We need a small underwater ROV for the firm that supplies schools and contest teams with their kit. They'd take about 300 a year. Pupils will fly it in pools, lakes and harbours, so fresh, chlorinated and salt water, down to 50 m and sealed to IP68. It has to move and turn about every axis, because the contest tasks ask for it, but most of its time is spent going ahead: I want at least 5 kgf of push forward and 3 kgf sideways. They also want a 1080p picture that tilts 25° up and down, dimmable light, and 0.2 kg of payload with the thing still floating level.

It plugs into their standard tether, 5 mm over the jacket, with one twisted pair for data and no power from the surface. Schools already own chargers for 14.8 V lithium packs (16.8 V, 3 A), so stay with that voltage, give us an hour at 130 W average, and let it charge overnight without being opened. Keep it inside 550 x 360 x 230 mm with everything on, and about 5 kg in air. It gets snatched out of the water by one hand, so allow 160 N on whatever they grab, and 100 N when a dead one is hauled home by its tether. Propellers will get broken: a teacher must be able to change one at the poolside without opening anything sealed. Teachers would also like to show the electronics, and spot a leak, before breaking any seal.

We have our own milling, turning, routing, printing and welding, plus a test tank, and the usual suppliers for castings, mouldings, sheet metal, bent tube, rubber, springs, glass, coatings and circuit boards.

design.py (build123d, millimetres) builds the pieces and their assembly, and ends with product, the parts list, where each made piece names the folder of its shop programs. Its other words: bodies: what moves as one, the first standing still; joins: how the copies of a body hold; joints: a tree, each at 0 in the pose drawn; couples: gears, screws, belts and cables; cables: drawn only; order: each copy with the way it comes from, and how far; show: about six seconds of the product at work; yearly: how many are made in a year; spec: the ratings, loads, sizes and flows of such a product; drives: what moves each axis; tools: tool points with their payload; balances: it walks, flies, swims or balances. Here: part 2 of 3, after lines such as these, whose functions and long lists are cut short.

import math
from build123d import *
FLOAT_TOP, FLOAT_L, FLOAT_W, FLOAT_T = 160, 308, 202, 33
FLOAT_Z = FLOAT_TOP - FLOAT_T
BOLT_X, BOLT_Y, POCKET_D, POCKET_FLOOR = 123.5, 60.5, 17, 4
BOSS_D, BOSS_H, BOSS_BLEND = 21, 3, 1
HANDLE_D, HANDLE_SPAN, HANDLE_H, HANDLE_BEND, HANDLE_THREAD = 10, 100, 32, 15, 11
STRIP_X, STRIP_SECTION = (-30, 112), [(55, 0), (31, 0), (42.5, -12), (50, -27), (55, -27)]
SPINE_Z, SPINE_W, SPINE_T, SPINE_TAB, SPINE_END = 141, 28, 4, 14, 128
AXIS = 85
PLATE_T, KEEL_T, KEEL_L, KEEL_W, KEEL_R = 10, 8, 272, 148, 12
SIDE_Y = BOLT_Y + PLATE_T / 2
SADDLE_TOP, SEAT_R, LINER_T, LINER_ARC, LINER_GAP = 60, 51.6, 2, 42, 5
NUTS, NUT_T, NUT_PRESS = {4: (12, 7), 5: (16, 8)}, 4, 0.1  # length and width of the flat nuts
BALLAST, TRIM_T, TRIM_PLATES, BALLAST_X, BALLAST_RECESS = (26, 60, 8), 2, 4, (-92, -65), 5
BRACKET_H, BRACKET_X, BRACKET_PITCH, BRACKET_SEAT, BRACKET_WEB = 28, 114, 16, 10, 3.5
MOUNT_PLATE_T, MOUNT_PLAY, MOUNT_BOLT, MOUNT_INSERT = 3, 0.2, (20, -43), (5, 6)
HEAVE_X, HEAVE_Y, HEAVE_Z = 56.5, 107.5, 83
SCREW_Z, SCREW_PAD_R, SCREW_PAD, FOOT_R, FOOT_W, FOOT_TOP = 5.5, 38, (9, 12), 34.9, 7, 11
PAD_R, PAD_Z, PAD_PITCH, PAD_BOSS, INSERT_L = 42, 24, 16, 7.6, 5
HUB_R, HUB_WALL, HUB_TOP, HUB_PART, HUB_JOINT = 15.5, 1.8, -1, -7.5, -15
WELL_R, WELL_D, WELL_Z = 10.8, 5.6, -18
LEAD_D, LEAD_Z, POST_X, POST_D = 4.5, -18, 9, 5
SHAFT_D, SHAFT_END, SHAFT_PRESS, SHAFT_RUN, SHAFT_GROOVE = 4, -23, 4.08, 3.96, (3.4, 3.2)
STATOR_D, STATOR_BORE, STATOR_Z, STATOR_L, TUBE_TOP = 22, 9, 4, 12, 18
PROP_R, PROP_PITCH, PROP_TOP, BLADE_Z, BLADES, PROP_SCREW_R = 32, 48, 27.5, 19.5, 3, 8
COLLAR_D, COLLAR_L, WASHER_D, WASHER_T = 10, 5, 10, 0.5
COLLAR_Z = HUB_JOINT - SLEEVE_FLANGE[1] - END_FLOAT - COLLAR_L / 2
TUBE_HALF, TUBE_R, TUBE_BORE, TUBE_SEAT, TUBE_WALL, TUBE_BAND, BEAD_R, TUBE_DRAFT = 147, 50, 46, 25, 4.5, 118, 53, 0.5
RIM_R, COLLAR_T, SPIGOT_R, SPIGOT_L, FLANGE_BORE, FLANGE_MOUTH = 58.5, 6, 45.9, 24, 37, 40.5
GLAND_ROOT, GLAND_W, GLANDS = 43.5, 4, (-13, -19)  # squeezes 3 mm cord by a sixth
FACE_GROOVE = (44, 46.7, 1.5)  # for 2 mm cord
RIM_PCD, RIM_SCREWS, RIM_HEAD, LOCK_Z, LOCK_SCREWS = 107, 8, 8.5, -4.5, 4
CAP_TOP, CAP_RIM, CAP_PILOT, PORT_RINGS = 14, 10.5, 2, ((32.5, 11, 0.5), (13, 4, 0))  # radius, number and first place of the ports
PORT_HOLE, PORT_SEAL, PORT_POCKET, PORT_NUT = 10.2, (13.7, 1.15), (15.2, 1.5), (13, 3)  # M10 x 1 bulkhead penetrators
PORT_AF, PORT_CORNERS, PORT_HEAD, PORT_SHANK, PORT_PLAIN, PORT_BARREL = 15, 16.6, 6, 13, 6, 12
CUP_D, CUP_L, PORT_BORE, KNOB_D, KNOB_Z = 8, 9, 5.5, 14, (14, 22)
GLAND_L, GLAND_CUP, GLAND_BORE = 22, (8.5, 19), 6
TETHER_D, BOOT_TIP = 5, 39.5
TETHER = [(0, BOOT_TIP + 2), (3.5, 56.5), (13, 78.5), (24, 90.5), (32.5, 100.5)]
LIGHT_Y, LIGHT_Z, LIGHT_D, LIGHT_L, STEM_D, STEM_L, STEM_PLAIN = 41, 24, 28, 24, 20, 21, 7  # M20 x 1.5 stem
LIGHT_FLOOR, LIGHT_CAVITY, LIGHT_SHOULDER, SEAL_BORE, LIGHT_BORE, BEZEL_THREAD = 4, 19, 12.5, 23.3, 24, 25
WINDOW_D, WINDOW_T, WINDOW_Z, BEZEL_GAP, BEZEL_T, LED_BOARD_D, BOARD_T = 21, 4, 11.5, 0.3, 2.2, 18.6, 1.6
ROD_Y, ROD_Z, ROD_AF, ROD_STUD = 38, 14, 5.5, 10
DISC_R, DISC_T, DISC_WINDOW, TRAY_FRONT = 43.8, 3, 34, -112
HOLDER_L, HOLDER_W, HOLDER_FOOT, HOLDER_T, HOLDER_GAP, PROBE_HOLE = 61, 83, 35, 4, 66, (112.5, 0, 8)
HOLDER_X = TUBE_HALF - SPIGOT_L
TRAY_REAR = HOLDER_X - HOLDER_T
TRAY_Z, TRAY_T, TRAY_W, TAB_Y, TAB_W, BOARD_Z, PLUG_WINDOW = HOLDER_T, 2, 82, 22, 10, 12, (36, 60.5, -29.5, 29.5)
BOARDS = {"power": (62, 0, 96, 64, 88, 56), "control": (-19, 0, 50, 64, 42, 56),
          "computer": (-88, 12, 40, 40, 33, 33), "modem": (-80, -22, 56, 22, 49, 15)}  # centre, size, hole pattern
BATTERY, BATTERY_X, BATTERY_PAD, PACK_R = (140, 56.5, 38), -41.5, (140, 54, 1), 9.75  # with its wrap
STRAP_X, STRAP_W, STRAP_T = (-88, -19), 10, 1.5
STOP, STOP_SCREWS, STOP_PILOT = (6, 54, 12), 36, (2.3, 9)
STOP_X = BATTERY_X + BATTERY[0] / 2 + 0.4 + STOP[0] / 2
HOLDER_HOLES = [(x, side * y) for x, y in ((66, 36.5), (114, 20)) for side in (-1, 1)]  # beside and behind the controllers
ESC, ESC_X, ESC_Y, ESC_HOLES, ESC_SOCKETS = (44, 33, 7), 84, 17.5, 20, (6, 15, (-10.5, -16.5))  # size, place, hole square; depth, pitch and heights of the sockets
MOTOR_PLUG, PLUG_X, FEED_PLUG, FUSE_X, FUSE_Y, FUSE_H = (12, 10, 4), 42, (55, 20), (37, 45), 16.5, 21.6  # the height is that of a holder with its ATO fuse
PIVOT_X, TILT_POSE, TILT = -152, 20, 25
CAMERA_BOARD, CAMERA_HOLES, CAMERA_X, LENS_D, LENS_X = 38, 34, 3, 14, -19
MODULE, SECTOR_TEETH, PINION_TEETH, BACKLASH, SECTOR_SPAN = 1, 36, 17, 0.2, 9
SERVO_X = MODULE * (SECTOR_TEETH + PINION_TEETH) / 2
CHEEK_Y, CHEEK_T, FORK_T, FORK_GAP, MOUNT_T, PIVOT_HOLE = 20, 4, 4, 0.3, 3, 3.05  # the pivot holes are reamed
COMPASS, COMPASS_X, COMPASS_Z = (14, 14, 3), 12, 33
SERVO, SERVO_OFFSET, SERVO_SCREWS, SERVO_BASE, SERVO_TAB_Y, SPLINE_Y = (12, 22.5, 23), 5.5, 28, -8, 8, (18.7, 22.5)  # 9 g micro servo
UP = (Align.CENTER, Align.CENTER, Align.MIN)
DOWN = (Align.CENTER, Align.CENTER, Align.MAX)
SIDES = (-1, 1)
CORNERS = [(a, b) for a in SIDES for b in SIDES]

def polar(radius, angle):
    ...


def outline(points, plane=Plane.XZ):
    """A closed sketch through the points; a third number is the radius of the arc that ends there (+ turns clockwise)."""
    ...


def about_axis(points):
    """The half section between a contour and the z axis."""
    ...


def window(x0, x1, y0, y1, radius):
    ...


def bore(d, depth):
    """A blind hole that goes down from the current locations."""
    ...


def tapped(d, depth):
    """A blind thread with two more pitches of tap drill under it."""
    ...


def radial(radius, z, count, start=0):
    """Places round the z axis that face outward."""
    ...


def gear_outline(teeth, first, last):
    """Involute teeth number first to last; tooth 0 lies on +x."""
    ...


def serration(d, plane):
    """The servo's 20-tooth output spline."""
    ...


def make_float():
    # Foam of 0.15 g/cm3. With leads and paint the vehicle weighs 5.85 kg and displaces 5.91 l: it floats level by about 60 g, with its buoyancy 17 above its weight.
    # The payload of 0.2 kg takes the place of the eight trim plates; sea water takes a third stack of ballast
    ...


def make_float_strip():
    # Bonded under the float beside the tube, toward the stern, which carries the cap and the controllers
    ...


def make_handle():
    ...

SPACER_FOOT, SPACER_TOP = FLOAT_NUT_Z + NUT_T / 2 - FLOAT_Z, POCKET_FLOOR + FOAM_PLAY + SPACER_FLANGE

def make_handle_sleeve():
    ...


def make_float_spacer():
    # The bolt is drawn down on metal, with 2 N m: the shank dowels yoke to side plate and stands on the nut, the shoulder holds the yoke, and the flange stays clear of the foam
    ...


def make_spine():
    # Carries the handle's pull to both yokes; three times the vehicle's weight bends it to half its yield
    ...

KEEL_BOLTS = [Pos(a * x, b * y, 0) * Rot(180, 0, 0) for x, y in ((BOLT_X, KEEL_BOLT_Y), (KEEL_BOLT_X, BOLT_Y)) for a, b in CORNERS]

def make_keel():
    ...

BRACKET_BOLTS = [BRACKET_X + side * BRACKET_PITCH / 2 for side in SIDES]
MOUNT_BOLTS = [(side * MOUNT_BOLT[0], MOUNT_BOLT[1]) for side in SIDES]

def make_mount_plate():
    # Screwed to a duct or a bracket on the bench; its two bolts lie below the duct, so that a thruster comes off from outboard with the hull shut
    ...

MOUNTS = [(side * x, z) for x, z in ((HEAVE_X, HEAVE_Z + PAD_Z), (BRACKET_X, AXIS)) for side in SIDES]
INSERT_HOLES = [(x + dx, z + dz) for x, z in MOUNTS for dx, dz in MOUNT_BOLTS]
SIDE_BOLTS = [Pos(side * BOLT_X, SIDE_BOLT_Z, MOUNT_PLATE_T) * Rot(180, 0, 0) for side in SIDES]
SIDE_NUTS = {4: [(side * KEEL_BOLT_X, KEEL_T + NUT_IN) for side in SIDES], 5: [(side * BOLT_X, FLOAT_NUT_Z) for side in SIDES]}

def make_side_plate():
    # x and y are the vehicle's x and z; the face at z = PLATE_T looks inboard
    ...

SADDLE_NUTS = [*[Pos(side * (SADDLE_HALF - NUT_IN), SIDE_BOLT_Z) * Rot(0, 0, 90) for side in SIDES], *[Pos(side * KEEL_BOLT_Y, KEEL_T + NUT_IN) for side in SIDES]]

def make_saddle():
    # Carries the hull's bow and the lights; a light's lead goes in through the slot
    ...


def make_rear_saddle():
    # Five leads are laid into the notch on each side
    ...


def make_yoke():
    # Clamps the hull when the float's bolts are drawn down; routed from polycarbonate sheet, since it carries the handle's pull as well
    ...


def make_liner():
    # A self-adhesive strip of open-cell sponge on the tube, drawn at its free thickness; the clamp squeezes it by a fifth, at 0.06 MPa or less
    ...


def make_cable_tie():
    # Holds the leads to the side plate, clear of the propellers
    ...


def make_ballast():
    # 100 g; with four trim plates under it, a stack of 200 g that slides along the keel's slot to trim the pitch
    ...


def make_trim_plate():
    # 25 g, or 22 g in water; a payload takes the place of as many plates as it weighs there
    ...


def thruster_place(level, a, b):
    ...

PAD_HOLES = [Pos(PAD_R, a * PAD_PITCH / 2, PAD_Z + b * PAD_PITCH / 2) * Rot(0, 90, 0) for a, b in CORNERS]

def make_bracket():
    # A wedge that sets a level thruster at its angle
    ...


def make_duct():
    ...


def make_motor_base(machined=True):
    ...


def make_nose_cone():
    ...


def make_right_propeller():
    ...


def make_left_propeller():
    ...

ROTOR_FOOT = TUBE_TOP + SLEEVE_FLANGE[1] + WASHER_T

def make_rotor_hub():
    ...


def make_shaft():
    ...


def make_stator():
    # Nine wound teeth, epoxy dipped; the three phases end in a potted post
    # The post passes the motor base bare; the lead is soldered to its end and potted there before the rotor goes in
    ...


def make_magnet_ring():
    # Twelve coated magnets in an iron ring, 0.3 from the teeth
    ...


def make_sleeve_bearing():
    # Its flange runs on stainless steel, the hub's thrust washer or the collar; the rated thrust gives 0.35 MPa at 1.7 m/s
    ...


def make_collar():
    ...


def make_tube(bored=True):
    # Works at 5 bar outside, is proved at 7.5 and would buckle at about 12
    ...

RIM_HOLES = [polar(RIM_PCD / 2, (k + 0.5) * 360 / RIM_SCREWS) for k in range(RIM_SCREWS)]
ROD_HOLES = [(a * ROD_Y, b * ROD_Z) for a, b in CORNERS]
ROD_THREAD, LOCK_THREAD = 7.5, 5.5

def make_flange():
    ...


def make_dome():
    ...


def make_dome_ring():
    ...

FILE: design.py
CAP = [(FLANGE_MOUTH - 0.45, COLLAR_T - CAP_PILOT), (FLANGE_MOUTH - 0.05, COLLAR_T - CAP_PILOT + 0.4), (FLANGE_MOUTH - 0.05, COLLAR_T),
       (RIM_R, COLLAR_T), (RIM_R, CAP_RIM - 0.5), (RIM_R - 0.5, CAP_RIM), (FACE_GROOVE[0] + 2, CAP_RIM), (FACE_GROOVE[0] - 1, CAP_TOP)]
PORT_PLACES = [Rot(0, 0, 90 - 360 * (k + first) / count) * Pos(radius, 0) for radius, count, first in PORT_RINGS for k in range(count)]
PORTS = [(place.position.X, place.position.Y) for place in PORT_PLACES]
DEPTH_PORT, SWITCH_PORT, VENT_PORT, RELIEF_PORT, TETHER_PORT = 0, 1, 9, 10, 11
NUT_PORTS = [k for k in range(len(PORTS)) if k != VENT_PORT]
PORT_FLOOR, VENT_RELIEF, VENT_RELIEF_D = CAP_TOP - PORT_POCKET[1], 3, 10.6


def port_pocket():
    with BuildSketch(mode=Mode.PRIVATE) as pocket:
        RegularPolygon(PORT_POCKET[0] / 2, 6, major_radius=False)
        fillet(pocket.vertices(), 1.6)
    return pocket.sketch


def make_rear_cap():
    # A pocket holds each penetrator's hexagon while a box spanner draws its nut up from inside, so that no lead is turned
    with BuildPart() as cap:
        revolve(about_axis(CAP), Axis.Z)
        with Locations(*[(x, y, CAP_TOP) for x, y in RIM_HOLES]):
            CounterBoreHole(3.4 / 2, 6 / 2, CAP_TOP - RIM_HEAD)
        with BuildSketch(Plane.XY.offset(CAP_TOP)):
            with Locations(*[PORT_PLACES[k] for k in NUT_PORTS]):
                add(port_pocket())
        extrude(amount=-PORT_POCKET[1], mode=Mode.SUBTRACT)
        with Locations(*[(*PORTS[k], PORT_FLOOR) for k in NUT_PORTS]):
            CounterBoreHole(PORT_HOLE / 2, PORT_SEAL[0] / 2, PORT_SEAL[1])
        with Locations((*PORTS[VENT_PORT], CAP_TOP)):
            CounterBoreHole(10 / 2, PORT_SEAL[0] / 2, PORT_SEAL[1])
            bore(VENT_RELIEF_D, VENT_RELIEF)
    return cap.part


PORT_STEM = [(4.3, -PORT_SHANK), (5, 0.7 - PORT_SHANK), (5, 0)]
HEX_CROWN = [(PORT_CORNERS / 2, 0), (PORT_CORNERS / 2, PORT_HEAD - 0.6), (PORT_AF / 2 - 0.2, PORT_HEAD)]
BARREL = [(5.5, PORT_HEAD), (5.5, PORT_BARREL - 0.5), (5, PORT_BARREL)]
SPOUT = [(5.5, PORT_HEAD), (5.5, GLAND_L - 0.5), (5, GLAND_L)]
VENT_PLUG = [(4.3, -9), (5, -8.3), (5, 0), (PORT_AF / 2, 0), (PORT_AF / 2, 2), (4, 2), (4, KNOB_Z[0]), (KNOB_D / 2, KNOB_Z[0]), (KNOB_D / 2, KNOB_Z[1] - 0.7), (KNOB_D / 2 - 0.7, KNOB_Z[1])]


def port_fitting(top):
    """An M10 stem under a hexagon, with the contour top above it."""
    with BuildPart() as fitting:
        with BuildSketch():
            RegularPolygon(PORT_AF / 2, 6, major_radius=False)
        extrude(amount=PORT_HEAD)
        revolve(about_axis(HEX_CROWN), Axis.Z, mode=Mode.INTERSECT)
        revolve(about_axis(PORT_STEM), Axis.Z)
        if top:
            revolve(about_axis(top), Axis.Z)
    return fitting.part


def make_feed_through():
    with BuildPart() as fitting:
        add(port_fitting(BARREL))
        with Locations((0, 0, PORT_BARREL)):
            CounterBoreHole(PORT_BORE / 2, CUP_D / 2, CUP_L)
    return fitting.part


def make_tether_gland():
    # Its cup holds the jacket in 1.75 of resin over a length of 19
    with BuildPart() as fitting:
        add(port_fitting(SPOUT))
        with Locations((0, 0, GLAND_L)):
            CounterBoreHole(GLAND_BORE / 2, GLAND_CUP[0] / 2, GLAND_CUP[1])
    return fitting.part


def make_tether_boot():
    # A rubber bend relief, bonded over the gland's barrel; only its tip shows
    with BuildPart() as boot:
        revolve(outline([(5.52, PORT_BARREL), (6.7, PORT_BARREL), (6.7, GLAND_L + 1), (3.5, BOOT_TIP - 4), (3.5, BOOT_TIP), (TETHER_D / 2, BOOT_TIP), (TETHER_D / 2, GLAND_L), (5.52, GLAND_L)]), Axis.Z)
    return boot.part


def make_vent_plug():
    # Closes the port through which the hull is tested under vacuum; its knurled knob stands clear of the other fittings
    with BuildPart() as plug:
        revolve(about_axis(VENT_PLUG), Axis.Z)
    return plug.part


def make_switch():
    # Its knob stands clear of the other fittings
    low, top = (z + PORT_POCKET[1] for z in KNOB_Z)
    with BuildPart() as switch:
        add(port_fitting([(4, PORT_HEAD), (4, low), (KNOB_D / 2, low), (KNOB_D / 2, top - 1), (KNOB_D / 2 - 1, top)]))
        with Locations((0, 0, top)), PolarLocations(KNOB_D / 2 + 0.5, 10):
            bore(2.2, top - low)
    return switch.part


def make_depth_sensor():
    with BuildPart() as sensor:
        add(port_fitting(None))
        with Locations((0, 0, PORT_HEAD)):
            bore(3.2, 2)
    return sensor.part


def make_relief_valve():
    # Lets gas from a failing cell out at 0.7 bar, an eighth of what the lock screws' holes bear; the water's pressure holds it shut
    with BuildPart() as valve:
        add(port_fitting([(6.5, PORT_HEAD), (6.5, PORT_HEAD + 3.5), (6, PORT_HEAD + 4)]))
        with Locations(*radial(6.5, PORT_HEAD + 1.8, 4)):
            bore(2.5, 2)
        with Locations(Pos(0, 0, -PORT_SHANK) * Rot(180, 0, 0)):
            bore(6, PORT_SHANK)
    return valve.part


def potting(cup, bore_d, length, cable_d):
    with BuildPart() as resin:
        Cylinder(cup[0] / 2 - 0.02, cup[1], align=DOWN)
        Cylinder(bore_d / 2 - 0.02, length, align=DOWN)
        Hole(cable_d / 2)
    return resin.part


def make_potting():
    return potting((CUP_D, CUP_L), PORT_BORE, PORT_BARREL + PORT_SHANK, LEAD_D)


def make_tether_potting():
    return potting(GLAND_CUP, GLAND_BORE, GLAND_L + PORT_SHANK, TETHER_D + 0.04)


def make_pigtail():
    # The tether's last length, potted into the gland. Two poles of its moulded plug are the tether's pair; the charger takes the other two
    with BuildPart() as pigtail:
        with BuildLine(Plane.YZ) as path:
            Line((0, -PORT_SHANK), TETHER[0])
            Spline(TETHER, tangents=((0, 1), (0.5, 0.87)))
        with BuildSketch(Plane.XY.offset(-PORT_SHANK)):
            Circle(TETHER_D / 2)
        sweep(path=path.wire())
        with Locations(Pos(0, *TETHER[-1]) * Rot(-12, 0, 0)):
            add(make_plug())
    return pigtail.part


def make_plug():
    with BuildPart() as plug:
        revolve(about_axis([(3.6, -1.5), (5.5, 1), (7.2, 2.7, -1.7), (7.2, 8.5), (4.7, 11, -2.5)]), Axis.Z)
        with Locations((0, 0, 11)), GridLocations(3.6, 3.6, 2, 2):
            bore(1.6, 5)
    return plug.part


# ======== Lights

LIGHT_BODY = [(STEM_D / 2 - 1, -STEM_L), (STEM_D / 2, 1 - STEM_L), (STEM_D / 2, 0), (LIGHT_D / 2 - 0.5, 0), (LIGHT_D / 2, 0.5), (LIGHT_D / 2, LIGHT_L)]
# The window lies on a turned shoulder, and its ring is squeezed by a fifth between its edge and the bore; the bezel bears on the glass alone
WINDOW_TOP, BEZEL_NOSE, LIGHT_THREAD = WINDOW_Z + WINDOW_T, BEZEL_THREAD / 2 - 0.7, 6.8
LIGHT_INSIDE = [(LIGHT_BORE / 2, LIGHT_L), (LIGHT_BORE / 2, WINDOW_TOP + 0.2), (SEAL_BORE / 2, WINDOW_TOP - 0.8), (SEAL_BORE / 2, LIGHT_SHOULDER), (WINDOW_D / 2 + 0.05, LIGHT_SHOULDER),
                (WINDOW_D / 2 + 0.05, WINDOW_Z), (LIGHT_CAVITY / 2, WINDOW_Z), (LIGHT_CAVITY / 2, LIGHT_FLOOR)]
BEZEL_RIM = LIGHT_L + BEZEL_GAP
BEZEL = [(BEZEL_NOSE, WINDOW_TOP), (BEZEL_NOSE, WINDOW_TOP + 3.3), (BEZEL_THREAD / 2, WINDOW_TOP + 4), (BEZEL_THREAD / 2, BEZEL_RIM - 1.5), (BEZEL_NOSE, BEZEL_RIM - 1.5),
         (BEZEL_NOSE, BEZEL_RIM), (LIGHT_D / 2, BEZEL_RIM), (LIGHT_D / 2, BEZEL_RIM + BEZEL_T)]


def make_light_body():
    with BuildPart() as body:
        revolve(about_axis(LIGHT_BODY), Axis.Z)
        with Locations((0, 0, LIGHT_L)):
            bore(BEZEL_THREAD, LIGHT_THREAD)
        revolve(about_axis(LIGHT_INSIDE), Axis.Z, mode=Mode.SUBTRACT)
        with Locations(Pos(0, 0, -STEM_L) * Rot(180, 0, 0)):
            CounterBoreHole(PORT_BORE / 2, CUP_D / 2, CUP_L)
    return body.part


def make_light_bezel():
    with BuildPart() as bezel:
        revolve(about_axis(BEZEL), Axis.Z)
        Hole(LIGHT_CAVITY / 2)
    return bezel.part


def make_led_board():
    with BuildPart() as board:
        Cylinder(LED_BOARD_D / 2, BOARD_T, align=UP)
    return board.part


REFLECTOR_L = WINDOW_Z - LIGHT_FLOOR - BOARD_T - 0.4
REFLECTOR = [(7.9, 0), (LIGHT_CAVITY / 2 - 0.1, 0), (LIGHT_CAVITY / 2 - 0.1, REFLECTOR_L), (8.6, REFLECTOR_L)]


def make_reflector():
    # Bonded in the housing, clear of the window
    with BuildPart() as reflector:
        revolve(outline(REFLECTOR), Axis.Z)
    return reflector.part


def make_light_window():
    with BuildPart() as pane:
        Cylinder(WINDOW_D / 2, WINDOW_T, align=UP)
    return pane.part


# ======== Electronics tray

def board_holes(name):
    x, y, _, _, along, across = BOARDS[name]
    return [(x + a * along / 2, y + b * across / 2) for a, b in CORNERS]


STANDOFFS = [hole for name in BOARDS for hole in board_holes(name)]
ESC_SCREWS = [(ESC_X + a * ESC_HOLES / 2, side * ESC_Y + b * ESC_HOLES / 2) for side in SIDES for a, b in CORNERS]
STOP_HOLES = [(STOP_X, side * STOP_SCREWS / 2) for side in SIDES]
STRAP_Y = (BATTERY[1] + STRAP_T) / 2


def make_tray():
    # Carries boards and battery, and leads their heat to the controller holder
    with BuildPart() as tray:
        with BuildSketch():
            with Locations(((TRAY_FRONT + TRAY_REAR) / 2, 0)):
                RectangleRounded(TRAY_REAR - TRAY_FRONT - 0.5, TRAY_W, 2)
            with Locations((TRAY_FRONT, 0)), GridLocations(0, 2 * TAB_Y, 1, 2):
                RectangleRounded(2 * DISC_T - 0.4, TAB_W, 1)
            with Locations(*STANDOFFS):
                Circle(4.2 / 2, mode=Mode.SUBTRACT)
            with Locations(*HOLDER_HOLES, *STOP_HOLES):
                Circle(3.4 / 2, mode=Mode.SUBTRACT)
            with Locations(*[(x, side * STRAP_Y) for x in STRAP_X for side in SIDES]):
                RectangleRounded(STRAP_W + 0.6, STRAP_T + 1.5, 0.5, mode=Mode.SUBTRACT)
            with Locations(PROBE_HOLE[:2]):
                Circle(PROBE_HOLE[2] / 2 + 0.2, mode=Mode.SUBTRACT)
            window(*PLUG_WINDOW, 2)
        extrude(amount=TRAY_T)
    return tray.part


def make_disc():
    # Bulkhead at the tray's front end
    with BuildPart() as disc:
        with BuildSketch() as windows:
            Circle(DISC_WINDOW)
            with Locations((0, TRAY_Z + TRAY_T / 2)):
                Rectangle(2 * DISC_R, TRAY_T + 7, mode=Mode.SUBTRACT)
            fillet(windows.vertices(), 2)
        extrude(amount=DISC_T)
    with BuildPart() as bulkhead:
        Cylinder(DISC_R, DISC_T, align=UP)
        add(disc.part, mode=Mode.SUBTRACT)
        with Locations(*ROD_HOLES):
            Hole(3.2 / 2)
        with Locations((0, TRAY_Z + TRAY_T / 2)), GridLocations(2 * TAB_Y, 0, 2, 1):
            Box(TAB_W + 0.5, TRAY_T + 0.3, DISC_T, align=UP, mode=Mode.SUBTRACT)
    return bulkhead.part


ROD_L = TRAY_REAR - TRAY_FRONT
TIE_ROD = [(1.1, ROD_L + ROD_STUD), (1.5, ROD_L + ROD_STUD - 0.4), (1.5, ROD_L)]


def make_tie_rod():
    # Of hexagon bar, so that a nut driver draws the holder's foot tight on the flange
    with BuildPart() as rod:
        with BuildSketch():
            RegularPolygon(ROD_AF / 2, 6, major_radius=False)
        extrude(amount=ROD_L)
        revolve(about_axis(TIE_ROD), Axis.Z)
        with Locations(Rot(180, 0, 0)):
            tapped(3, ROD_THREAD)
    return rod.part


HOLDER_PROFILE = [(HOLDER_X - HOLDER_L, 0), (TRAY_REAR, 0), (TRAY_REAR, -HOLDER_FOOT / 2), (HOLDER_X, -HOLDER_FOOT / 2),
                  (HOLDER_X, HOLDER_FOOT / 2), (TRAY_REAR, HOLDER_FOOT / 2), (TRAY_REAR, HOLDER_T), (HOLDER_X - HOLDER_L, HOLDER_T)]


def make_controller_holder():
    # A T-section whose foot is clamped on the stern flange, which the water cools. It carries the tray above and the controllers below,
    # and keeps them within 30 K of the water at the current cap; the leads pass through the gaps in its foot
    with BuildPart() as holder:
        extrude(outline(HOLDER_PROFILE), HOLDER_W / 2, both=True)
        with BuildSketch(Plane.YZ.offset(TRAY_REAR)):
            for near, side in ((0, -1), (HOLDER_T, 1)):
                with Locations((0, near + side * HOLDER_FOOT / 2)):
                    RectangleRounded(HOLDER_GAP, HOLDER_FOOT, 5)
            with Locations(*ROD_HOLES):
                Circle(3.2 / 2)
        extrude(amount=HOLDER_T, mode=Mode.SUBTRACT)
        for holes, d in ((HOLDER_HOLES, 3), (ESC_SCREWS, 2), ([PROBE_HOLE[:2]], PROBE_HOLE[2])):
            with Locations(*[(x, y, HOLDER_T) for x, y in holes]):
                bore(d, HOLDER_T)
    return holder.part


def make_lead_bush():
    # Lines the hole in tray and holder that the leak probe's lead passes
    with BuildPart() as lining:
        Cylinder(PROBE_HOLE[2] / 2 + 0.02, TRAY_T + HOLDER_T + 1, align=DOWN)
        Cylinder(PROBE_HOLE[2] / 2 + 1, 1, align=UP)
        Hole(PROBE_HOLE[2] / 2 - 0.9)
    return lining.part


def motor_plug_outline(plane, grow=0):
    """Three poles in a row; one corner is cut off as a key."""
    y, z = MOTOR_PLUG[1] / 2 + grow, MOTOR_PLUG[2] / 2 + grow
    return outline([(-y, -z), (y, -z), (y, z - 1.5), (y - 1.5, z), (-y, z)], plane)


ESC_SEATS = [(ESC[0] / 2 - ESC_SOCKETS[0], side * ESC_SOCKETS[1] / 2, z) for z in ESC_SOCKETS[2] for side in SIDES]


def make_motor_controller():
    # Four channels on an aluminium plate at z = 0, with four keyed motor sockets that look aft
    with BuildPart() as controller:
        Box(*ESC, align=DOWN)
        with Locations((ESC[0] / 2, 0, 0)):
            Box(ESC_SOCKETS[0] + 2, 2 * ESC_SOCKETS[1] - 2, 3.5 - ESC_SOCKETS[2][1], align=(Align.MAX, Align.CENTER, Align.MAX))
        for seat in ESC_SEATS:
            extrude(motor_plug_outline(Plane(seat, (0, 1, 0), (1, 0, 0))), ESC_SOCKETS[0], dir=(1, 0, 0), mode=Mode.SUBTRACT)
        with GridLocations(ESC_HOLES, ESC_HOLES, 2, 2):
            Hole(2.2 / 2)
    return controller.part


def make_motor_plug():
    # Its crimped contacts pass the port and the nut, and are then pushed into it
    with BuildPart() as plug:
        extrude(motor_plug_outline(Plane.YZ, 0.02), MOTOR_PLUG[0], dir=(1, 0, 0))
    return plug.part


def circuit_board(name):
    _, _, length, width, along, across = BOARDS[name]
    with BuildPart() as board:
        with BuildSketch():
            RectangleRounded(length, width, 2)
            with GridLocations(along, across, 2, 2):
                Circle(2.7 / 2, mode=Mode.SUBTRACT)
        extrude(amount=BOARD_T)
    return board.part


def make_power_board():
    with BuildPart() as board:
        add(circuit_board("power"))
        with Locations(*[(x - BOARDS["power"][0], FUSE_Y) for x in FUSE_X]):  # the fuse holders' pegs
            Hole(2.4 / 2)
    return board.part


def make_control_board():
    return circuit_board("control")


def make_computer():
    with BuildPart() as computer:
        add(circuit_board("computer"))
        with Locations((0, 2, BOARD_T)):
            Box(22, 22, 6, align=UP)
        with Locations((0, -16, BOARD_T), (16.5, 0, BOARD_T)):
            Box(6, 6, 5, align=UP)
    return computer.part


def make_modem():
    with BuildPart() as modem:
        add(circuit_board("modem"))
        with Locations((0, -3, BOARD_T)):
            Box(20, 12, 3, align=UP)
        with Locations((-18, 6, BOARD_T), (-8, 7, BOARD_T), (18, 5, BOARD_T), (18, -5, BOARD_T)):
            Box(6, 6, 5, align=UP)
    return modem.part


def make_battery():
    # Twelve 18650 cells, 4S3P, in two layers of three by two
    with BuildPart() as pack:
        with BuildSketch(Plane.YZ):
            RectangleRounded(*BATTERY[1:], PACK_R)
        extrude(amount=BATTERY[0] / 2, both=True)
    return pack.part


def make_battery_pad():
    # Keeps the cells off the tray and its standoffs
    with BuildPart() as pad:
        Box(*BATTERY_PAD, align=UP)
    return pad.part


def make_battery_stop():
    # Keeps the pack off its plug in a knock; the front disc stops it the other way
    with BuildPart() as stop:
        Box(*STOP, align=DOWN)
        with GridLocations(0, STOP_SCREWS, 1, 2):
            bore(*STOP_PILOT)
    return stop.part


def make_strap():
    # z = 0 is the tray's underside; its ends overlap on top of the tray, and below it clears the tube's waist by 1.9
    with BuildPart() as strap:
        for grow, mode in ((STRAP_T, Mode.ADD), (0, Mode.SUBTRACT)):
            with BuildSketch(Plane.YZ) as loop:
                with Locations((0, (TRAY_T - BATTERY_PAD[2] - BATTERY[2]) / 2)):
                    Rectangle(BATTERY[1] + 2 * grow, BATTERY[2] + BATTERY_PAD[2] + TRAY_T + 2 * grow)
                fillet(loop.vertices().group_by(Axis.Y)[0], PACK_R + grow)
            extrude(amount=STRAP_W / 2, both=True, mode=mode)
    return strap.part


def make_block(length, width, height, radius):
    with BuildPart() as block:
        Box(length, width, height)
        fillet(block.edges().filter_by(Axis.X), radius)
    return block.part


# ======== Camera

CAMERA_SCREWS = [Pos(CAMERA_X + BOARD_T, a * CAMERA_HOLES / 2, b * CAMERA_HOLES / 2) * Rot(0, 90, 0) for a, b in CORNERS]
SERVO_HOLES = [Pos(SERVO_X, SERVO_TAB_Y, SERVO_OFFSET + side * SERVO_SCREWS / 2) * Rot(90, 0, 0) for side in SIDES]
FORK_Y = CHEEK_Y + CHEEK_T + FORK_GAP
MOUNT_X = TRAY_FRONT - DISC_T - PIVOT_X


def across(y):
    """The plane at y with x and z as its axes; it extrudes toward -y."""
    return Plane.XZ.offset(-y)


def make_camera():
    with BuildPart() as camera:
        with BuildSketch(Plane.YZ.offset(CAMERA_X)):
            RectangleRounded(CAMERA_BOARD, CAMERA_BOARD, 1.5)
            with GridLocations(CAMERA_HOLES, CAMERA_HOLES, 2, 2):
                Circle(2.3 / 2, mode=Mode.SUBTRACT)
        extrude(amount=BOARD_T)
        with BuildSketch(Plane.YZ.offset(CAMERA_X + BOARD_T)):
            Rectangle(28, 28)
        extrude(amount=3)
        # M12 lens in its holder, with its lock ring
        revolve(outline([(CAMERA_X, 0), (CAMERA_X, 8.5), (-8, 8.5), (-8, 6.3), (-8.3, 6.3), (-8.3, 7.8), (-10.3, 7.8), (-10.3, 6), (LENS_X + 6, 6), (LENS_X + 6, LENS_D / 2), (LENS_X + 0.4, LENS_D / 2),
                         (LENS_X, LENS_D / 2 - 0.4), (LENS_X, 4.8), (LENS_X + 0.8, 4.4), (LENS_X + 0.2, 0, 16)], Plane.XY), Axis.X)
    return camera.part


def make_cradle():
    # Holds the camera board; one cheek is the toothed sector
    with BuildPart() as cradle:
        with BuildSketch(Plane.YZ.offset(CAMERA_X - 1)):
            RectangleRounded(2 * CHEEK_Y + 0.4, CAMERA_HOLES + 3, 2)
            RectangleRounded(29, 27, 3, mode=Mode.SUBTRACT)
        extrude(amount=-2.5)
        with Locations(*[screw * Pos(0, 0, -BOARD_T) for screw in CAMERA_SCREWS]):
            Cylinder(5 / 2, 5.5, align=DOWN)
            bore(1.8, 5.5)
        for y in (-CHEEK_Y, CHEEK_Y + CHEEK_T):
            with BuildSketch(across(y)):
                Circle(4.5)
                with Locations((0.75, 0)):
                    RectangleRounded(4, 24, 1.5)
            extrude(amount=CHEEK_T)
        extrude(across(CHEEK_Y + CHEEK_T) * gear_outline(SECTOR_TEETH, -(SECTOR_SPAN // 2), SECTOR_SPAN // 2), CHEEK_T, dir=(0, -1, 0))
        with Locations(Rot(90, 0, 0)):
            Hole(1.7 / 2)
    return cradle.part

def make_pinion():
    # The servo's spline cuts its own teeth into the nylon as the screw draws it on; they are drawn as cut
    top = CHEEK_Y + CHEEK_T
    with BuildPart() as pinion:
        extrude(across(top) * gear_outline(PINION_TEETH, 0, PINION_TEETH - 1), top - SPLINE_Y[0] - 0.3, dir=(0, -1, 0))
        extrude(serration(4.8, across(SPLINE_Y[1])), 4, dir=(0, -1, 0), mode=Mode.SUBTRACT)
        with Locations(Rot(90, 0, 0)):
            Hole(2.7 / 2)
    return pinion.part


def make_camera_bracket():
    # A ring that the tie rods hold and the front flange centres, a fork, two servo posts and a tongue that holds the compass away from the cells
    with BuildPart() as bracket:
        with BuildSketch(Plane.YZ.offset(MOUNT_X)):
            Circle(FLANGE_BORE - 0.3)
            with Locations(*ROD_HOLES):
                Circle(3.4)
            RectangleRounded(2 * ROD_Y, 2 * ROD_Z + 6.8, 3)
            with Locations(*ROD_HOLES):
                Circle(3.3 / 2, mode=Mode.SUBTRACT)
            window(-FORK_Y + 1, SERVO_BASE + 12, -22, 22, 5)
            window(SPLINE_Y[0] - 0.4, FORK_Y, -7.5, 7.5, 1)
        extrude(amount=-MOUNT_T)
        for angle in (45, 225):
            with BuildSketch(Plane.XY.rotated((angle, 0, 0))):
                Polygon((MOUNT_X, FLANGE_BORE - 3), (MOUNT_X, FLANGE_BORE - 0.3), (MOUNT_X - 11, FLANGE_BORE - 0.3), (MOUNT_X - 13, FLANGE_BORE - 1.5), (MOUNT_X - 13, FLANGE_BORE - 3), align=None)
            revolve(axis=Axis.X, revolution_arc=90)
        with Locations((COMPASS_X - COMPASS[0] / 2 - 1, 0, COMPASS_Z)):
            Box(MOUNT_X - COMPASS_X + COMPASS[0] / 2, COMPASS[1] + 2, 2.4, align=(Align.MIN, Align.CENTER, Align.MIN))
        for y, height in ((-FORK_Y, 5), (FORK_Y + FORK_T, 8)):
            extrude(outline([(MOUNT_X, -height), (MOUNT_X, height), (0, 4.5), (0, -4.5, -4.5)], across(y)), FORK_T, dir=(0, -1, 0))
        for hole, side in zip(SERVO_HOLES, SIDES):
            with Locations((SERVO_X - 3, SERVO_TAB_Y + 2.5, hole.position.Z - side * 2.2)):
                Box(MOUNT_X - SERVO_X + 3, 7.5, 5.5, align=(Align.MIN, Align.MIN, Align.MIN if side > 0 else Align.MAX))
        with Locations(*[hole * Pos(0, 0, -2.5) for hole in SERVO_HOLES]):
            bore(1.8, 7.5)
        with Locations(Rot(90, 0, 0)):
            Hole(PIVOT_HOLE / 2)
        with Locations(Pos(SERVO_X, FORK_Y + FORK_T, 0) * Rot(-90, 0, 0)):
            bore(6.5, FORK_T)
    return bracket.part


def make_servo_case():
    with BuildPart() as case:
        with Locations((0, SERVO_BASE, SERVO_OFFSET)):
            Box(*SERVO, align=(Align.CENTER, Align.MIN, Align.CENTER))
        with BuildSketch(across(SERVO_TAB_Y + 2.5)):
            with Locations((0, SERVO_OFFSET)):
                Rectangle(SERVO[0], SERVO_SCREWS + 4.5)
                with GridLocations(0, SERVO_SCREWS, 1, 2):
                    Circle(2.3 / 2, mode=Mode.SUBTRACT)
        extrude(amount=2.5)
        with BuildSketch(across(SPLINE_Y[0] - 0.1)):
            Circle(5.8)
            with Locations((0, 6.5)):
                Circle(2.7)
            Circle(2.05, mode=Mode.SUBTRACT)
        extrude(amount=SPLINE_Y[0] - 0.1 - SERVO_BASE - SERVO[1])
    return case.part


def make_servo_output():
    with BuildPart() as output:
        extrude(serration(4.8, across(SPLINE_Y[1])), SPLINE_Y[1] - SPLINE_Y[0], dir=(0, -1, 0))
        with Locations(Pos(0, SPLINE_Y[1], 0) * Rot(-90, 0, 0)):
            Cylinder(2, SPLINE_Y[1] - SERVO_BASE - SERVO[1] - 0.1, align=DOWN)
            bore(2.5, 5.5)
    return output.part


# ======== Standard parts

def screw(d, length, head, drive):
    """A screw with the contour head above its shank; drive is a hexagon's size, or 0 for a cross recess."""
    top = head[-1][1]
    with BuildPart() as fastener:
        revolve(about_axis([(0.38 * d, -length), (d / 2, 0.12 * d - length), *[(d / 2, 0)] * (head[0][1] == 0), *head]), Axis.Z)
        with BuildSketch(Plane.XY.offset(top)):
            if drive:
                RegularPolygon(drive / 2, 6, major_radius=False)
            else:
                Rectangle(1.15 * d, 0.24 * d)
                Rectangle(0.24 * d, 1.15 * d)
        extrude(amount=-0.42 * d, mode=Mode.SUBTRACT)
    return fastener.part


def cap_screw(d, length):
    r, key = {3: (2.75, 2.5), 4: (3.5, 3), 5: (4.25, 4)}[d]
    return screw(d, length, [(r, 0), (r, 0.9 * d), (r - 0.08 * d, d)], key)


def button_screw(d, length):
    r, h, key = {3: (2.85, 1.65, 2), 6: (5.25, 3.3, 4)}[d]
    return screw(d, length, [(r, 0), (r, 0.15 * h), (0.42 * d, h, -1.2 * d)], key)


def pan_screw(d, length):
    r, h = {2: (2, 1.6), 2.2: (2.1, 1.8), 2.5: (2.5, 2.1), 2.9: (2.75, 2.4)}[d]
    return screw(d, length, [(r, 0), (r, 0.45 * h), (0.62 * d, h, -0.9 * d)], 0)


def countersunk_screw(d, length):
    r, key = {2.5: (2.55, 0), 4: (4.48, 2.5)}[d]
    return screw(d, length, [(d / 2, d / 2 - r), (r, 0)], key)


def set_screw(d, length):
    with BuildPart() as grub:
        revolve(about_axis([(0.38 * d, -length), (d / 2, 0.12 * d - length), (d / 2, 0)]), Axis.Z)
        with BuildSketch():
            RegularPolygon(d / 4, 6, major_radius=False)
        extrude(amount=-1.2, mode=Mode.SUBTRACT)
    return grub.part


def bush(d, inside, length, align=UP):
    with BuildPart() as part:
        Cylinder(d / 2, length, align=align)
        Hole(inside / 2)
    return part.part


def flat_nut(d):
    """It lies across the plate's middle plane, z = 0, with its thread along y."""
    with BuildPart() as nut:
        Box(NUTS[d][0], NUT_T, NUTS[d][1])
        chamfer(nut.edges().filter_by(Axis.X), 0.4)
        with Locations(Rot(90, 0, 0)):
            Hole(d / 2)
    return nut.part


def lock_nut(d, across, thick):
    with BuildPart() as nut:
        with BuildSketch():
            RegularPolygon(across / 2, 6, major_radius=False)
        extrude(amount=thick)
        revolve(about_axis([(across / 2, 0), (0.555 * across, 0.03 * across), (0.555 * across, thick - 0.03 * across), (across / 2, thick)]), Axis.Z, mode=Mode.INTERSECT)
        Hole(d / 2)
    return nut.part


def shoulder_screw():
    """The shoulder of 3 x 5 stands on z = 0."""
    return screw(2, 3.8, [(1.5, 0), (1.5, 5), (2.5, 5), (2.5, 6.8), (2.3, 7)], 1.5)


def o_ring(inside, cord):
    with BuildPart() as ring:
        Torus((inside + cord) / 2, cord / 2)
    return ring.part


# ======== Places

THRUSTERS = [(level, a, b) for level in (False, True) for a, b in CORNERS]
AT_THRUSTER = [thruster_place(*t) for t in THRUSTERS]
AT_SIDE = [Location(Plane((0, b * SIDE_Y, 0), (b, 0, 0), (0, -b, 0))) for b in SIDES]
AT_BULKHEAD = [Location(Plane((a * BOLT_X - PLATE_T / 2, 0, 0), (0, 1, 0), (1, 0, 0))) for a in SIDES]
AT_END = [Location(Plane((a * TUBE_HALF, 0, AXIS), (0, a, 0), (a, 0, 0))) for a in SIDES]
AT_BOW, AT_STERN = AT_END
AT_PORT = [AT_STERN * place * Pos(0, 0, CAP_TOP if k == VENT_PORT else PORT_FLOOR) for k, place in enumerate(PORT_PLACES)]
AT_MOUNT = [AT_SIDE[b > 0] * Pos(*MOUNTS[2 * level + (a * b > 0)]) for level, a, b in THRUSTERS]
AT_ESC = [Pos(ESC_X, side * ESC_Y, AXIS) for side in SIDES]
AT_LIGHT = [Location(Plane((-BOLT_X - PLATE_T / 2, b * LIGHT_Y, LIGHT_Z), (0, 0, 1), (-1, 0, 0))) for b in SIDES]
AT_BRACKET = [Pos(0, 0, AXIS) * Rot(180 * (b < 0), 180 * (a < 0), 0) for a, b in CORNERS]
AT_HULL, AFT = Pos(0, 0, AXIS), Rot(0, 90, 0) * Rot(0, 0, 90)
AT_PIVOT = Pos(PIVOT_X, 0, AXIS)
AT_CAMERA = AT_PIVOT * Rot(0, TILT_POSE, 0)
AT_PINION = AT_PIVOT * Pos(SERVO_X, 0, 0) * Rot(0, -TILT_POSE * SECTOR_TEETH / PINION_TEETH, 0)
AT_BOARD = {name: Pos(x, y, AXIS + BOARD_Z) for name, (x, y, *_) in BOARDS.items()}
LEAD_PORTS = [5, 13, 14, 12, 6, 4, 7, 3, 8, 2]  # eight thrusters, then two lights
STACK_TOP = KEEL_T + TRIM_PLATES * TRIM_T
PROBE_AT = (TUBE_HALF - SPIGOT_L - 0.8, 0, AXIS - 41)
# Heave propellers of one hand lie on a diagonal, level ones at one end, so that their torques cancel in heave, surge and sway
RIGHT_HANDED = [k for k, (level, a, b) in enumerate(THRUSTERS) if (a < 0 if level else a * b > 0)]
LEFT_HANDED = [k for k in range(8) if k not in RIGHT_HANDED]


def each(places, part, *inner):
    """A copy of the part at every inner place within every place."""
    return [place * spot * part for place in places for spot in inner or [Pos()]]


if __name__ == "__main__":
    m3x8, m4x10, sunk_m4x20 = cap_screw(3, 8), cap_screw(4, 10), countersunk_screw(4, 20)
    assembly = Compound(children=[
        make_keel(),  # Keel-1
        *each(AT_SIDE, make_side_plate()),  # Side plate
        AT_BULKHEAD[0] * make_saddle(),  # Saddle-1
        AT_BULKHEAD[1] * make_rear_saddle(),  # Rear saddle-1
        *each(AT_BULKHEAD, make_yoke()),  # Yoke
        *each(AT_BULKHEAD, make_liner(), *[Pos(0, AXIS, PLATE_T / 2) * Rot(0, 0, a * 90 + b * (LINER_GAP + LINER_ARC / 2) - LINER_ARC / 2) for a, b in CORNERS]),  # Liner
        *each(AT_BULKHEAD, flat_nut(4), *[place * Pos(0, 0, PLATE_T / 2) for place in SADDLE_NUTS]),  # Saddle nut
        *each(AT_SIDE, flat_nut(4), *[Pos(x, y, PLATE_T / 2) for x, y in SIDE_NUTS[4]]),  # Keel nut
        *each(AT_SIDE, flat_nut(5), *[Pos(x, y, PLATE_T / 2) for x, y in SIDE_NUTS[5]]),  # Float nut
        *each(KEEL_BOLTS, sunk_m4x20, Pos(0, 0, -0.12)),  # Keel bolt
        *each(AT_SIDE, sunk_m4x20, *[place * Pos(0, 0, -0.12) for place in SIDE_BOLTS]),  # Side bolt
        *each([Pos(x, 0, KEEL_T) for x in BALLAST_X], make_trim_plate(), *[Pos(0, 0, k * TRIM_T) for k in range(TRIM_PLATES)]),  # Trim plate
        *each([Pos(x, 0, STACK_TOP) for x in BALLAST_X], make_ballast()),  # Ballast
        *each([Pos(x, 0, BALLAST_RECESS - 1.6) for x in BALLAST_X], bush(12, 6.4, 1.6)),  # Ballast washer
        *each([Pos(x, 0, BALLAST_RECESS - 1.6) * Rot(180, 0, 0) for x in BALLAST_X], button_screw(6, 20)),  # Ballast bolt
        Pos(0, 0, FLOAT_Z) * make_float(),  # Float-1
        *each([Pos(sum(STRIP_X) / 2, 0, FLOAT_Z) * Rot(0, 0, turn) for turn in (0, 180)], make_float_strip()),  # Float strip
        Pos(0, 0, FLOAT_TOP + BOSS_H) * make_handle(),  # Handle-1
        Pos(0, 0, SPINE_Z) * make_spine(),  # Spine-1
        *each([Pos(a * HANDLE_SPAN / 2, 0, SPINE_Z + SPINE_T) for a in SIDES], make_handle_sleeve()),  # Handle sleeve
        *each([Pos(a * HANDLE_SPAN / 2, 0, SPINE_Z) * Rot(180, 0, 0) for a in SIDES], button_screw(6, 30)),  # Handle bolt
        *each([Pos(a * BOLT_X, b * BOLT_Y, FLOAT_Z) for a, b in CORNERS], make_float_spacer()),  # Float spacer
        *each([Pos(a * BOLT_X, b * BOLT_Y, FLOAT_Z + SPACER_TOP) for a, b in CORNERS], cap_screw(5, 30)),  # Float bolt
        *each(AT_THRUSTER, make_duct()),  # Duct
        *each(AT_THRUSTER, make_motor_base()),  # Motor base
        *each(AT_THRUSTER, make_nose_cone()),  # Nose cone
        *each([AT_THRUSTER[k] for k in RIGHT_HANDED], make_right_propeller()),  # Right propeller
        *each([AT_THRUSTER[k] for k in LEFT_HANDED], make_left_propeller()),  # Left propeller
        *each(AT_THRUSTER, make_rotor_hub()),  # Rotor hub
        *each(AT_THRUSTER, make_shaft()),  # Shaft
        *each(AT_THRUSTER, bush(WASHER_D, SHAFT_D + 0.1, WASHER_T, DOWN), Pos(0, 0, ROTOR_FOOT)),  # Thrust washer
        *each(AT_THRUSTER, make_stator()),  # Stator
        *each(AT_THRUSTER, make_magnet_ring()),  # Magnet ring
        *each(AT_THRUSTER, make_sleeve_bearing(), Pos(0, 0, TUBE_TOP), Pos(0, 0, HUB_JOINT) * Rot(180, 0, 0)),  # Sleeve bearing
        *each(AT_THRUSTER, make_collar(), Pos(0, 0, COLLAR_Z)),  # Collar
        *each(AT_THRUSTER, set_screw(3, 3), *radial(SHAFT_GROOVE[0] / 2 + 3, COLLAR_Z, 1, 180)),  # Set screw
        *each(AT_THRUSTER, pan_screw(2, 6), *[Pos(a * PROP_SCREW_R, 0, PROP_TOP) for a in SIDES]),  # Propeller screw
        *each(AT_THRUSTER, pan_screw(2.2, 9.5), *[Pos(0, b * WELL_R, WELL_Z) * Rot(180, 0, 0) for b in SIDES]),  # Nose screw
        *each(AT_THRUSTER, countersunk_screw(2.5, 8), *radial(SCREW_PAD_R - 0.05, SCREW_Z, 4)),  # Duct screw
        *each(AT_THRUSTER, bush(4, 3, INSERT_L, DOWN), *PAD_HOLES),  # Insert
        *[at * hole * Pos(0, 0, BRACKET_WEB if level else MOUNT_PLATE_T) * m3x8 for (level, _, _), at in zip(THRUSTERS, AT_THRUSTER) for hole in PAD_HOLES],  # Mount screw
        *each(AT_BRACKET, make_bracket()),  # Bracket
        *each(AT_BRACKET, m4x10, *[Pos(x, SIDE_Y - MOUNT_PLATE_T, 0) * Rot(90, 0, 0) for x in BRACKET_BOLTS]),  # Bracket bolt
        *each(AT_MOUNT, make_mount_plate()),  # Mount plate
        *each(AT_MOUNT, m4x10, *[Pos(x, y) * Rot(180, 0, 0) for x, y in MOUNT_BOLTS]),  # Mount bolt
        *each(AT_SIDE, bush(MOUNT_INSERT[0], 4, MOUNT_INSERT[1], DOWN), *[Pos(x, y, MOUNT_PLATE_T) * Rot(180, 0, 0) for x, y in INSERT_HOLES]),  # Mount insert
        *each(AT_SIDE, make_cable_tie()),  # Cable tie
        AT_HULL * AFT * make_tube(),  # Tube-1
        *each(AT_END, make_flange()),  # Flange
        *each(AT_END, o_ring(86.5, 3), *[Pos(0, 0, z) for z in GLANDS]),  # Tube seal
        *each(AT_END, o_ring(88, 2), Pos(0, 0, COLLAR_T - FACE_GROOVE[2] / 2)),  # Face seal
        *each(AT_END, button_screw(3, 8), *radial(TUBE_R, LOCK_Z, LOCK_SCREWS, 45)),  # Lock screw
        *each(AT_END, m3x8, *[Pos(x, y, RIM_HEAD) for x, y in RIM_HOLES]),  # Rim screw
        AT_BOW * make_dome(),  # Dome-1
        AT_BOW * make_dome_ring(),  # Dome ring-1
        AT_STERN * make_rear_cap(),  # Rear cap-1
        *each(AT_PORT, o_ring(10, 1.5), Pos(0, 0, -PORT_SEAL[1] / 2)),  # Port seal
        *each([AT_PORT[k] for k in LEAD_PORTS], make_feed_through()),  # Feed-through
        *each([AT_PORT[k] * Pos(0, 0, PORT_BARREL) for k in LEAD_PORTS] + [at * Pos(0, 0, -STEM_L) * Rot(180, 0, 0) for at in AT_LIGHT], make_potting()),  # Potting
        *each([AT_PORT[k] for k in NUT_PORTS], lock_nut(10, *PORT_NUT), Pos(0, 0, COLLAR_T - CAP_PILOT - PORT_FLOOR - PORT_NUT[1])),  # Port nut
        AT_PORT[TETHER_PORT] * make_tether_gland(),  # Tether gland-1
        AT_PORT[TETHER_PORT] * Pos(0, 0, GLAND_L) * make_tether_potting(),  # Tether potting-1
        AT_PORT[TETHER_PORT] * make_tether_boot(),  # Tether boot-1
        AT_PORT[TETHER_PORT] * Rot(0, 0, -90) * make_pigtail(),  # Tether pigtail-1
        AT_PORT[RELIEF_PORT] * make_relief_valve(),  # Relief valve-1
        AT_PORT[VENT_PORT] * make_vent_plug(),  # Vent plug-1
        AT_PORT[SWITCH_PORT] * make_switch(),  # Main switch-1
        AT_PORT[DEPTH_PORT] * make_depth_sensor(),  # Depth sensor-1
        *each(AT_LIGHT, make_light_body()),  # Light body
        *each(AT_LIGHT, make_led_board(), Pos(0, 0, LIGHT_FLOOR)),  # LED board
        *each(AT_LIGHT, make_reflector(), Pos(0, 0, LIGHT_FLOOR + BOARD_T)),  # Reflector
        *each(AT_LIGHT, o_ring(20, 1.5), Pos(0, 0, LIGHT_SHOULDER + 1.5 / 2)),  # Light seal
        *each(AT_LIGHT, make_light_window(), Pos(0, 0, WINDOW_Z)),  # Light window
        *each(AT_LIGHT, make_light_bezel()),  # Light bezel
        *each(AT_LIGHT, bush(28, 20.2, 1.5, DOWN), Pos(0, 0, -PLATE_T)),  # Light washer
        *each(AT_LIGHT, lock_nut(STEM_D, 24, 4), Pos(0, 0, -PLATE_T - 1.5 - 4)),  # Light nut
        Pos(TRAY_FRONT - DISC_T, 0, AXIS) * AFT * make_disc(),  # Disc-1
        *each([Pos(TRAY_FRONT, y, AXIS + z) * AFT for y, z in ROD_HOLES], make_tie_rod()),  # Tie rod
        *each([Pos(TRAY_FRONT - DISC_T - MOUNT_T, y, AXIS + z) * Rot(0, -90, 0) for y, z in ROD_HOLES], cap_screw(3, 12)),  # Rod screw
        Pos(0, 0, AXIS + TRAY_Z) * make_tray(),  # Tray-1
        *each([Pos(x, y, AXIS + TRAY_Z) for x, y in STANDOFFS], bush(4.2, 2.5, BOARD_Z - TRAY_Z)),  # Board standoff
        *each([Pos(x, y, AXIS + BOARD_Z + BOARD_T) for x, y in STANDOFFS], pan_screw(2.5, 6)),  # Board screw
        AT_BOARD["power"] * make_power_board(),  # Power board-1
        AT_BOARD["control"] * make_control_board(),  # Control board-1
        AT_BOARD["computer"] * make_computer(),  # Computer-1
        AT_BOARD["modem"] * make_modem(),  # Modem-1
        AT_HULL * make_controller_holder(),  # Controller holder-1
        *each([Pos(x, y, AXIS + TRAY_Z + TRAY_T) for x, y in HOLDER_HOLES], button_screw(3, 6)),  # Holder screw
        Pos(*PROBE_HOLE[:2], AXIS + TRAY_Z + TRAY_T) * make_lead_bush(),  # Lead bush-1
        *each(AT_ESC, make_motor_controller()),  # Motor controller
        *each([Pos(x, y, AXIS - ESC[2]) * Rot(180, 0, 0) for x, y in ESC_SCREWS], pan_screw(2, 10)),  # Controller screw
        *each(AT_ESC, make_motor_plug(), *[Pos(seat) for seat in ESC_SEATS]),  # Motor plug
        Pos(BATTERY_X, 0, AXIS + TRAY_Z - BATTERY_PAD[2]) * make_battery_pad(),  # Battery pad-1
        Pos(BATTERY_X, 0, AXIS + TRAY_Z - BATTERY_PAD[2] - BATTERY[2] / 2) * make_battery(),  # Battery-1
        Pos(STOP_X, 0, AXIS + TRAY_Z) * make_battery_stop(),  # Battery stop-1
        *each([Pos(x, y, AXIS + TRAY_Z + TRAY_T) for x, y in STOP_HOLES], pan_screw(2.9, 9.5)),  # Stop screw
        *each([Pos(x, 0, AXIS + TRAY_Z) for x in STRAP_X], make_strap()),  # Battery strap
        Pos(sum(STRAP_X) / 2, 0, AXIS + TRAY_Z - BATTERY_PAD[2] - BATTERY[2] - 5 / 2) * make_block(44, 26, 5, 2),  # Desiccant-1
        Pos(PROBE_AT) * make_block(1.6, 12, 5, 1),  # Leak probe-1
        AT_PIVOT * make_camera_bracket(),  # Camera bracket-1
        AT_PIVOT * Pos(COMPASS_X, 0, COMPASS_Z - COMPASS[2] / 2) * make_block(*COMPASS, 0.5),  # Compass-1
        AT_CAMERA * make_cradle(),  # Cradle-1
        AT_CAMERA * make_camera(),  # Camera-1
        *each([AT_CAMERA], pan_screw(2.2, 6.5), *CAMERA_SCREWS),  # Camera screw
        *each([AT_CAMERA * Pos(0, b * (CHEEK_Y + CHEEK_T), 0) * Rot(-b * 90, 0, 0) for b in SIDES], shoulder_screw()),  # Pivot screw
        AT_PIVOT * Pos(SERVO_X, 0, 0) * make_servo_case(),  # Servo case-1
        AT_PINION * make_servo_output(),  # Servo output-1
        AT_PINION * make_pinion(),  # Pinion-1
        AT_PINION * Pos(0, CHEEK_Y + CHEEK_T, 0) * Rot(-90, 0, 0) * pan_screw(2.5, 6),  # Pinion screw-1
        *each([AT_PIVOT], pan_screw(2.2, 9.5), *SERVO_HOLES),  # Servo screw
    ])


# ======== Cables
# Supply rails
#   14.8 V: battery (own protection board) - XT60 plug - power board, with the main transistors and the shunt in the minus.
#     The switch on the rear cap holds the main transistors on; turned off, it stops every drive and rail.
#     Port and starboard motors, 18 A each: a 25 A fuse in a 30 A holder for each side. All else, 3 A: a 5 A fuse, so that link and camera outlive a motor fault.
#     The control board caps each side at 18 A, lowers the cap from 45 C of the pack's thermistor or 80 C of a controller,
#     and disarms the motors one second after the link is lost.
#   Charging, 16.8 V, 3 A, with the hull shut: pigtail's plug - diode, which keeps the wet poles dead - 5 A fuse - battery.
#   12 V, 2 A: converter on the power board, for the modem and, through it, the camera.
#   5 V, 3 A: converter on the power board, for control board, computer and servo. 3.3 V, 0.3 A: regulator on the control board.
# Loads
#   Each thruster (7 A rated, 10 A peak): a channel of its side's controller, which limits it to 10 A, by a three-core 0.5 mm2 lead with a keyed plug.
#     Each controller has an XT60 plug and a signal plug on the power board. No brakes or encoders: commutation is by back-EMF.
#   Each light (1 A): a dimmable constant-current driver on the power board, by a four-core lead. The driver is off until the control board enables it,
#     and the thermistor on the LED board turns it off again at 63 C.
#   Tilt servo (0.7 A), depth sensor and compass (I2C), the pack's thermistor: control board. Leak probe and switch: power board. Camera, computer and tether: modem.
#   Plugs that fit each other have the same pins: JST ZH for the sensors, XH for modem and computer, PH for lights, servo and switch.

def cable(d, finish, *corners, body="frame"):
    """A cable along straight runs between the corners, each rounded to a little over three diameters."""
    corners, radius = [Vector(c) for c in corners], 3.15 * d
    ways = [(b - a).normalized() for a, b in zip(corners, corners[1:])]
    points = [(corners[0], ways[0])]
    for corner, a, b in zip(corners[1:], ways, ways[1:]):
        half = math.radians(a.get_angle(b)) / 2
        points += [(corner - a * radius * math.tan(half), a), (corner + (b - a).normalized() * radius * (1 / math.cos(half) - 1), (a + b).normalized()),
                   (corner + b * radius * math.tan(half), b)]
    points.append((corners[-1], ways[-1]))
    return {"d": d, "finish": finish, "through": [[body, [round(v, 2) for v in p], [round(v, 3) for v in w]] for p, w in points]}


def cores(d, colours, *corners):
    """Single cores that run side by side."""
    return [cable(d, f"{colour} plastic", *[Vector(c) + (0, 1.1 * d * (k - (len(colours) - 1) / 2), 0) for c in corners]) for k, colour in enumerate(colours)]


def spot(place, x=0, y=0, z=0):
    return tuple((place * Pos(x, y, z)).position)


def way(place, x=0, y=0, z=0):
    return [round(v, 4) for v in Vector(spot(place, x, y, z)) - place.position]


def inside(x, y, z):
    return x, y, AXIS + z


BOARD_TOP, PORT_END, POST_END = BOARD_Z + BOARD_T, TUBE_HALF + PORT_FLOOR - PORT_SHANK, POST_X + POST_D / 2
SOCKETS = {"light 1": (100, -8), "light 2": (100, 8), "leak": (106, 0), "switch": (102, 19), "to control": (19, 0), "12 V": (99, -20), "charge": (27.5, 19),
           "signals": (FEED_PLUG[0], 0), "to power": (1, 0), "depth": (-12, 24), "compass": (-31, 22), "pack": (-28, -24), "computer": (-39, 12), "servo": (-39, -10)}


def aft_run(lane, b, port, turn_x):
    """Along the keel, through the rear saddle and round into a feed-through."""
    y, z = polar(4.7, 18 + 72 * lane)
    y, z = b * (LIGHT_Y + y), LIGHT_Z + z
    return (y, z), [(turn_x, y, z), inside(turn_x, *PORTS[port]), inside(PORT_END, *PORTS[port])]


def from_port(port):
    return inside(PORT_END, *PORTS[port]), inside(PORT_END - 6, *PORTS[port])

def thruster_leads(k):
    """From the stator under the side plate's arch to the rear cap, and its three cores from there to their plug."""
    (level, a, b), at = THRUSTERS[k], AT_THRUSTER[k]
    lane, turn_x, row, outer = {(False, -1): (2, 187, 1, -1), (False, 1): (1, 192, 0, -1), (True, -1): (4, 197, 1, 1), (True, 1): (0, 187, 0, 1)}[level, a]
    bundle, aft = aft_run(lane, b, LEAD_PORTS[k], turn_x)
    down = [spot(at, 22, 0, LEAD_Z), (a * 86, b * 98, 36), (a * 72, *bundle)] if level else [spot(at, 29, 0, LEAD_Z), (*spot(at, 29)[:2], 30), (a * HEAVE_X, *bundle)]
    x, y, z = ESC_X + ESC_SEATS[0][0] + MOTOR_PLUG[0], b * (ESC_Y + outer * ESC_SOCKETS[1] / 2), ESC_SOCKETS[2][row]
    return [cable(LEAD_D, "black rubber", spot(at, POST_END, 0, LEAD_Z), *down, *aft),
            *cores(1.4, ("blue", "green", "white"), *from_port(LEAD_PORTS[k]), inside(x + 6, y, z), inside(x, y, z))]


def light_leads(k):
    bundle, aft = aft_run(3, SIDES[k], LEAD_PORTS[8 + k], 197)
    x, y = SOCKETS[f"light {k + 1}"]
    return [cable(LEAD_D, "black rubber", spot(AT_LIGHT[k], z=LIGHT_FLOOR), spot(AT_LIGHT[k], z=-STEM_L - 5), (-BOLT_X + 36, *bundle), *aft),
            cable(2.6, "grey plastic", *from_port(LEAD_PORTS[8 + k]), inside(x + 15, y, 26), *drop((x, y), 26))]


def jumper(d, finish, start, end, height, start_z=BOARD_TOP, end_z=BOARD_TOP):
    return cable(d, finish, inside(*start, start_z), inside(*start, height), inside(*end, height), inside(*end, end_z))


def drop(socket, height, z=BOARD_TOP):
    return inside(*socket, height), inside(*socket, z)


PLUG_TOP = BOARD_TOP + 5
CAMERA_LEAD = {"d": 2, "finish": "grey plastic", "through": [["camera", spot(AT_CAMERA, CAMERA_X + BOARD_T + 3, -12, 9), way(AT_CAMERA, 1)],
               *cable(2, "", inside(TRAY_FRONT - 5, -16, 15), inside(TRAY_FRONT + 1, -16, 15), inside(TRAY_FRONT + 3, -16, 28), *drop((-98, -16), 28, PLUG_TOP))["through"]]}
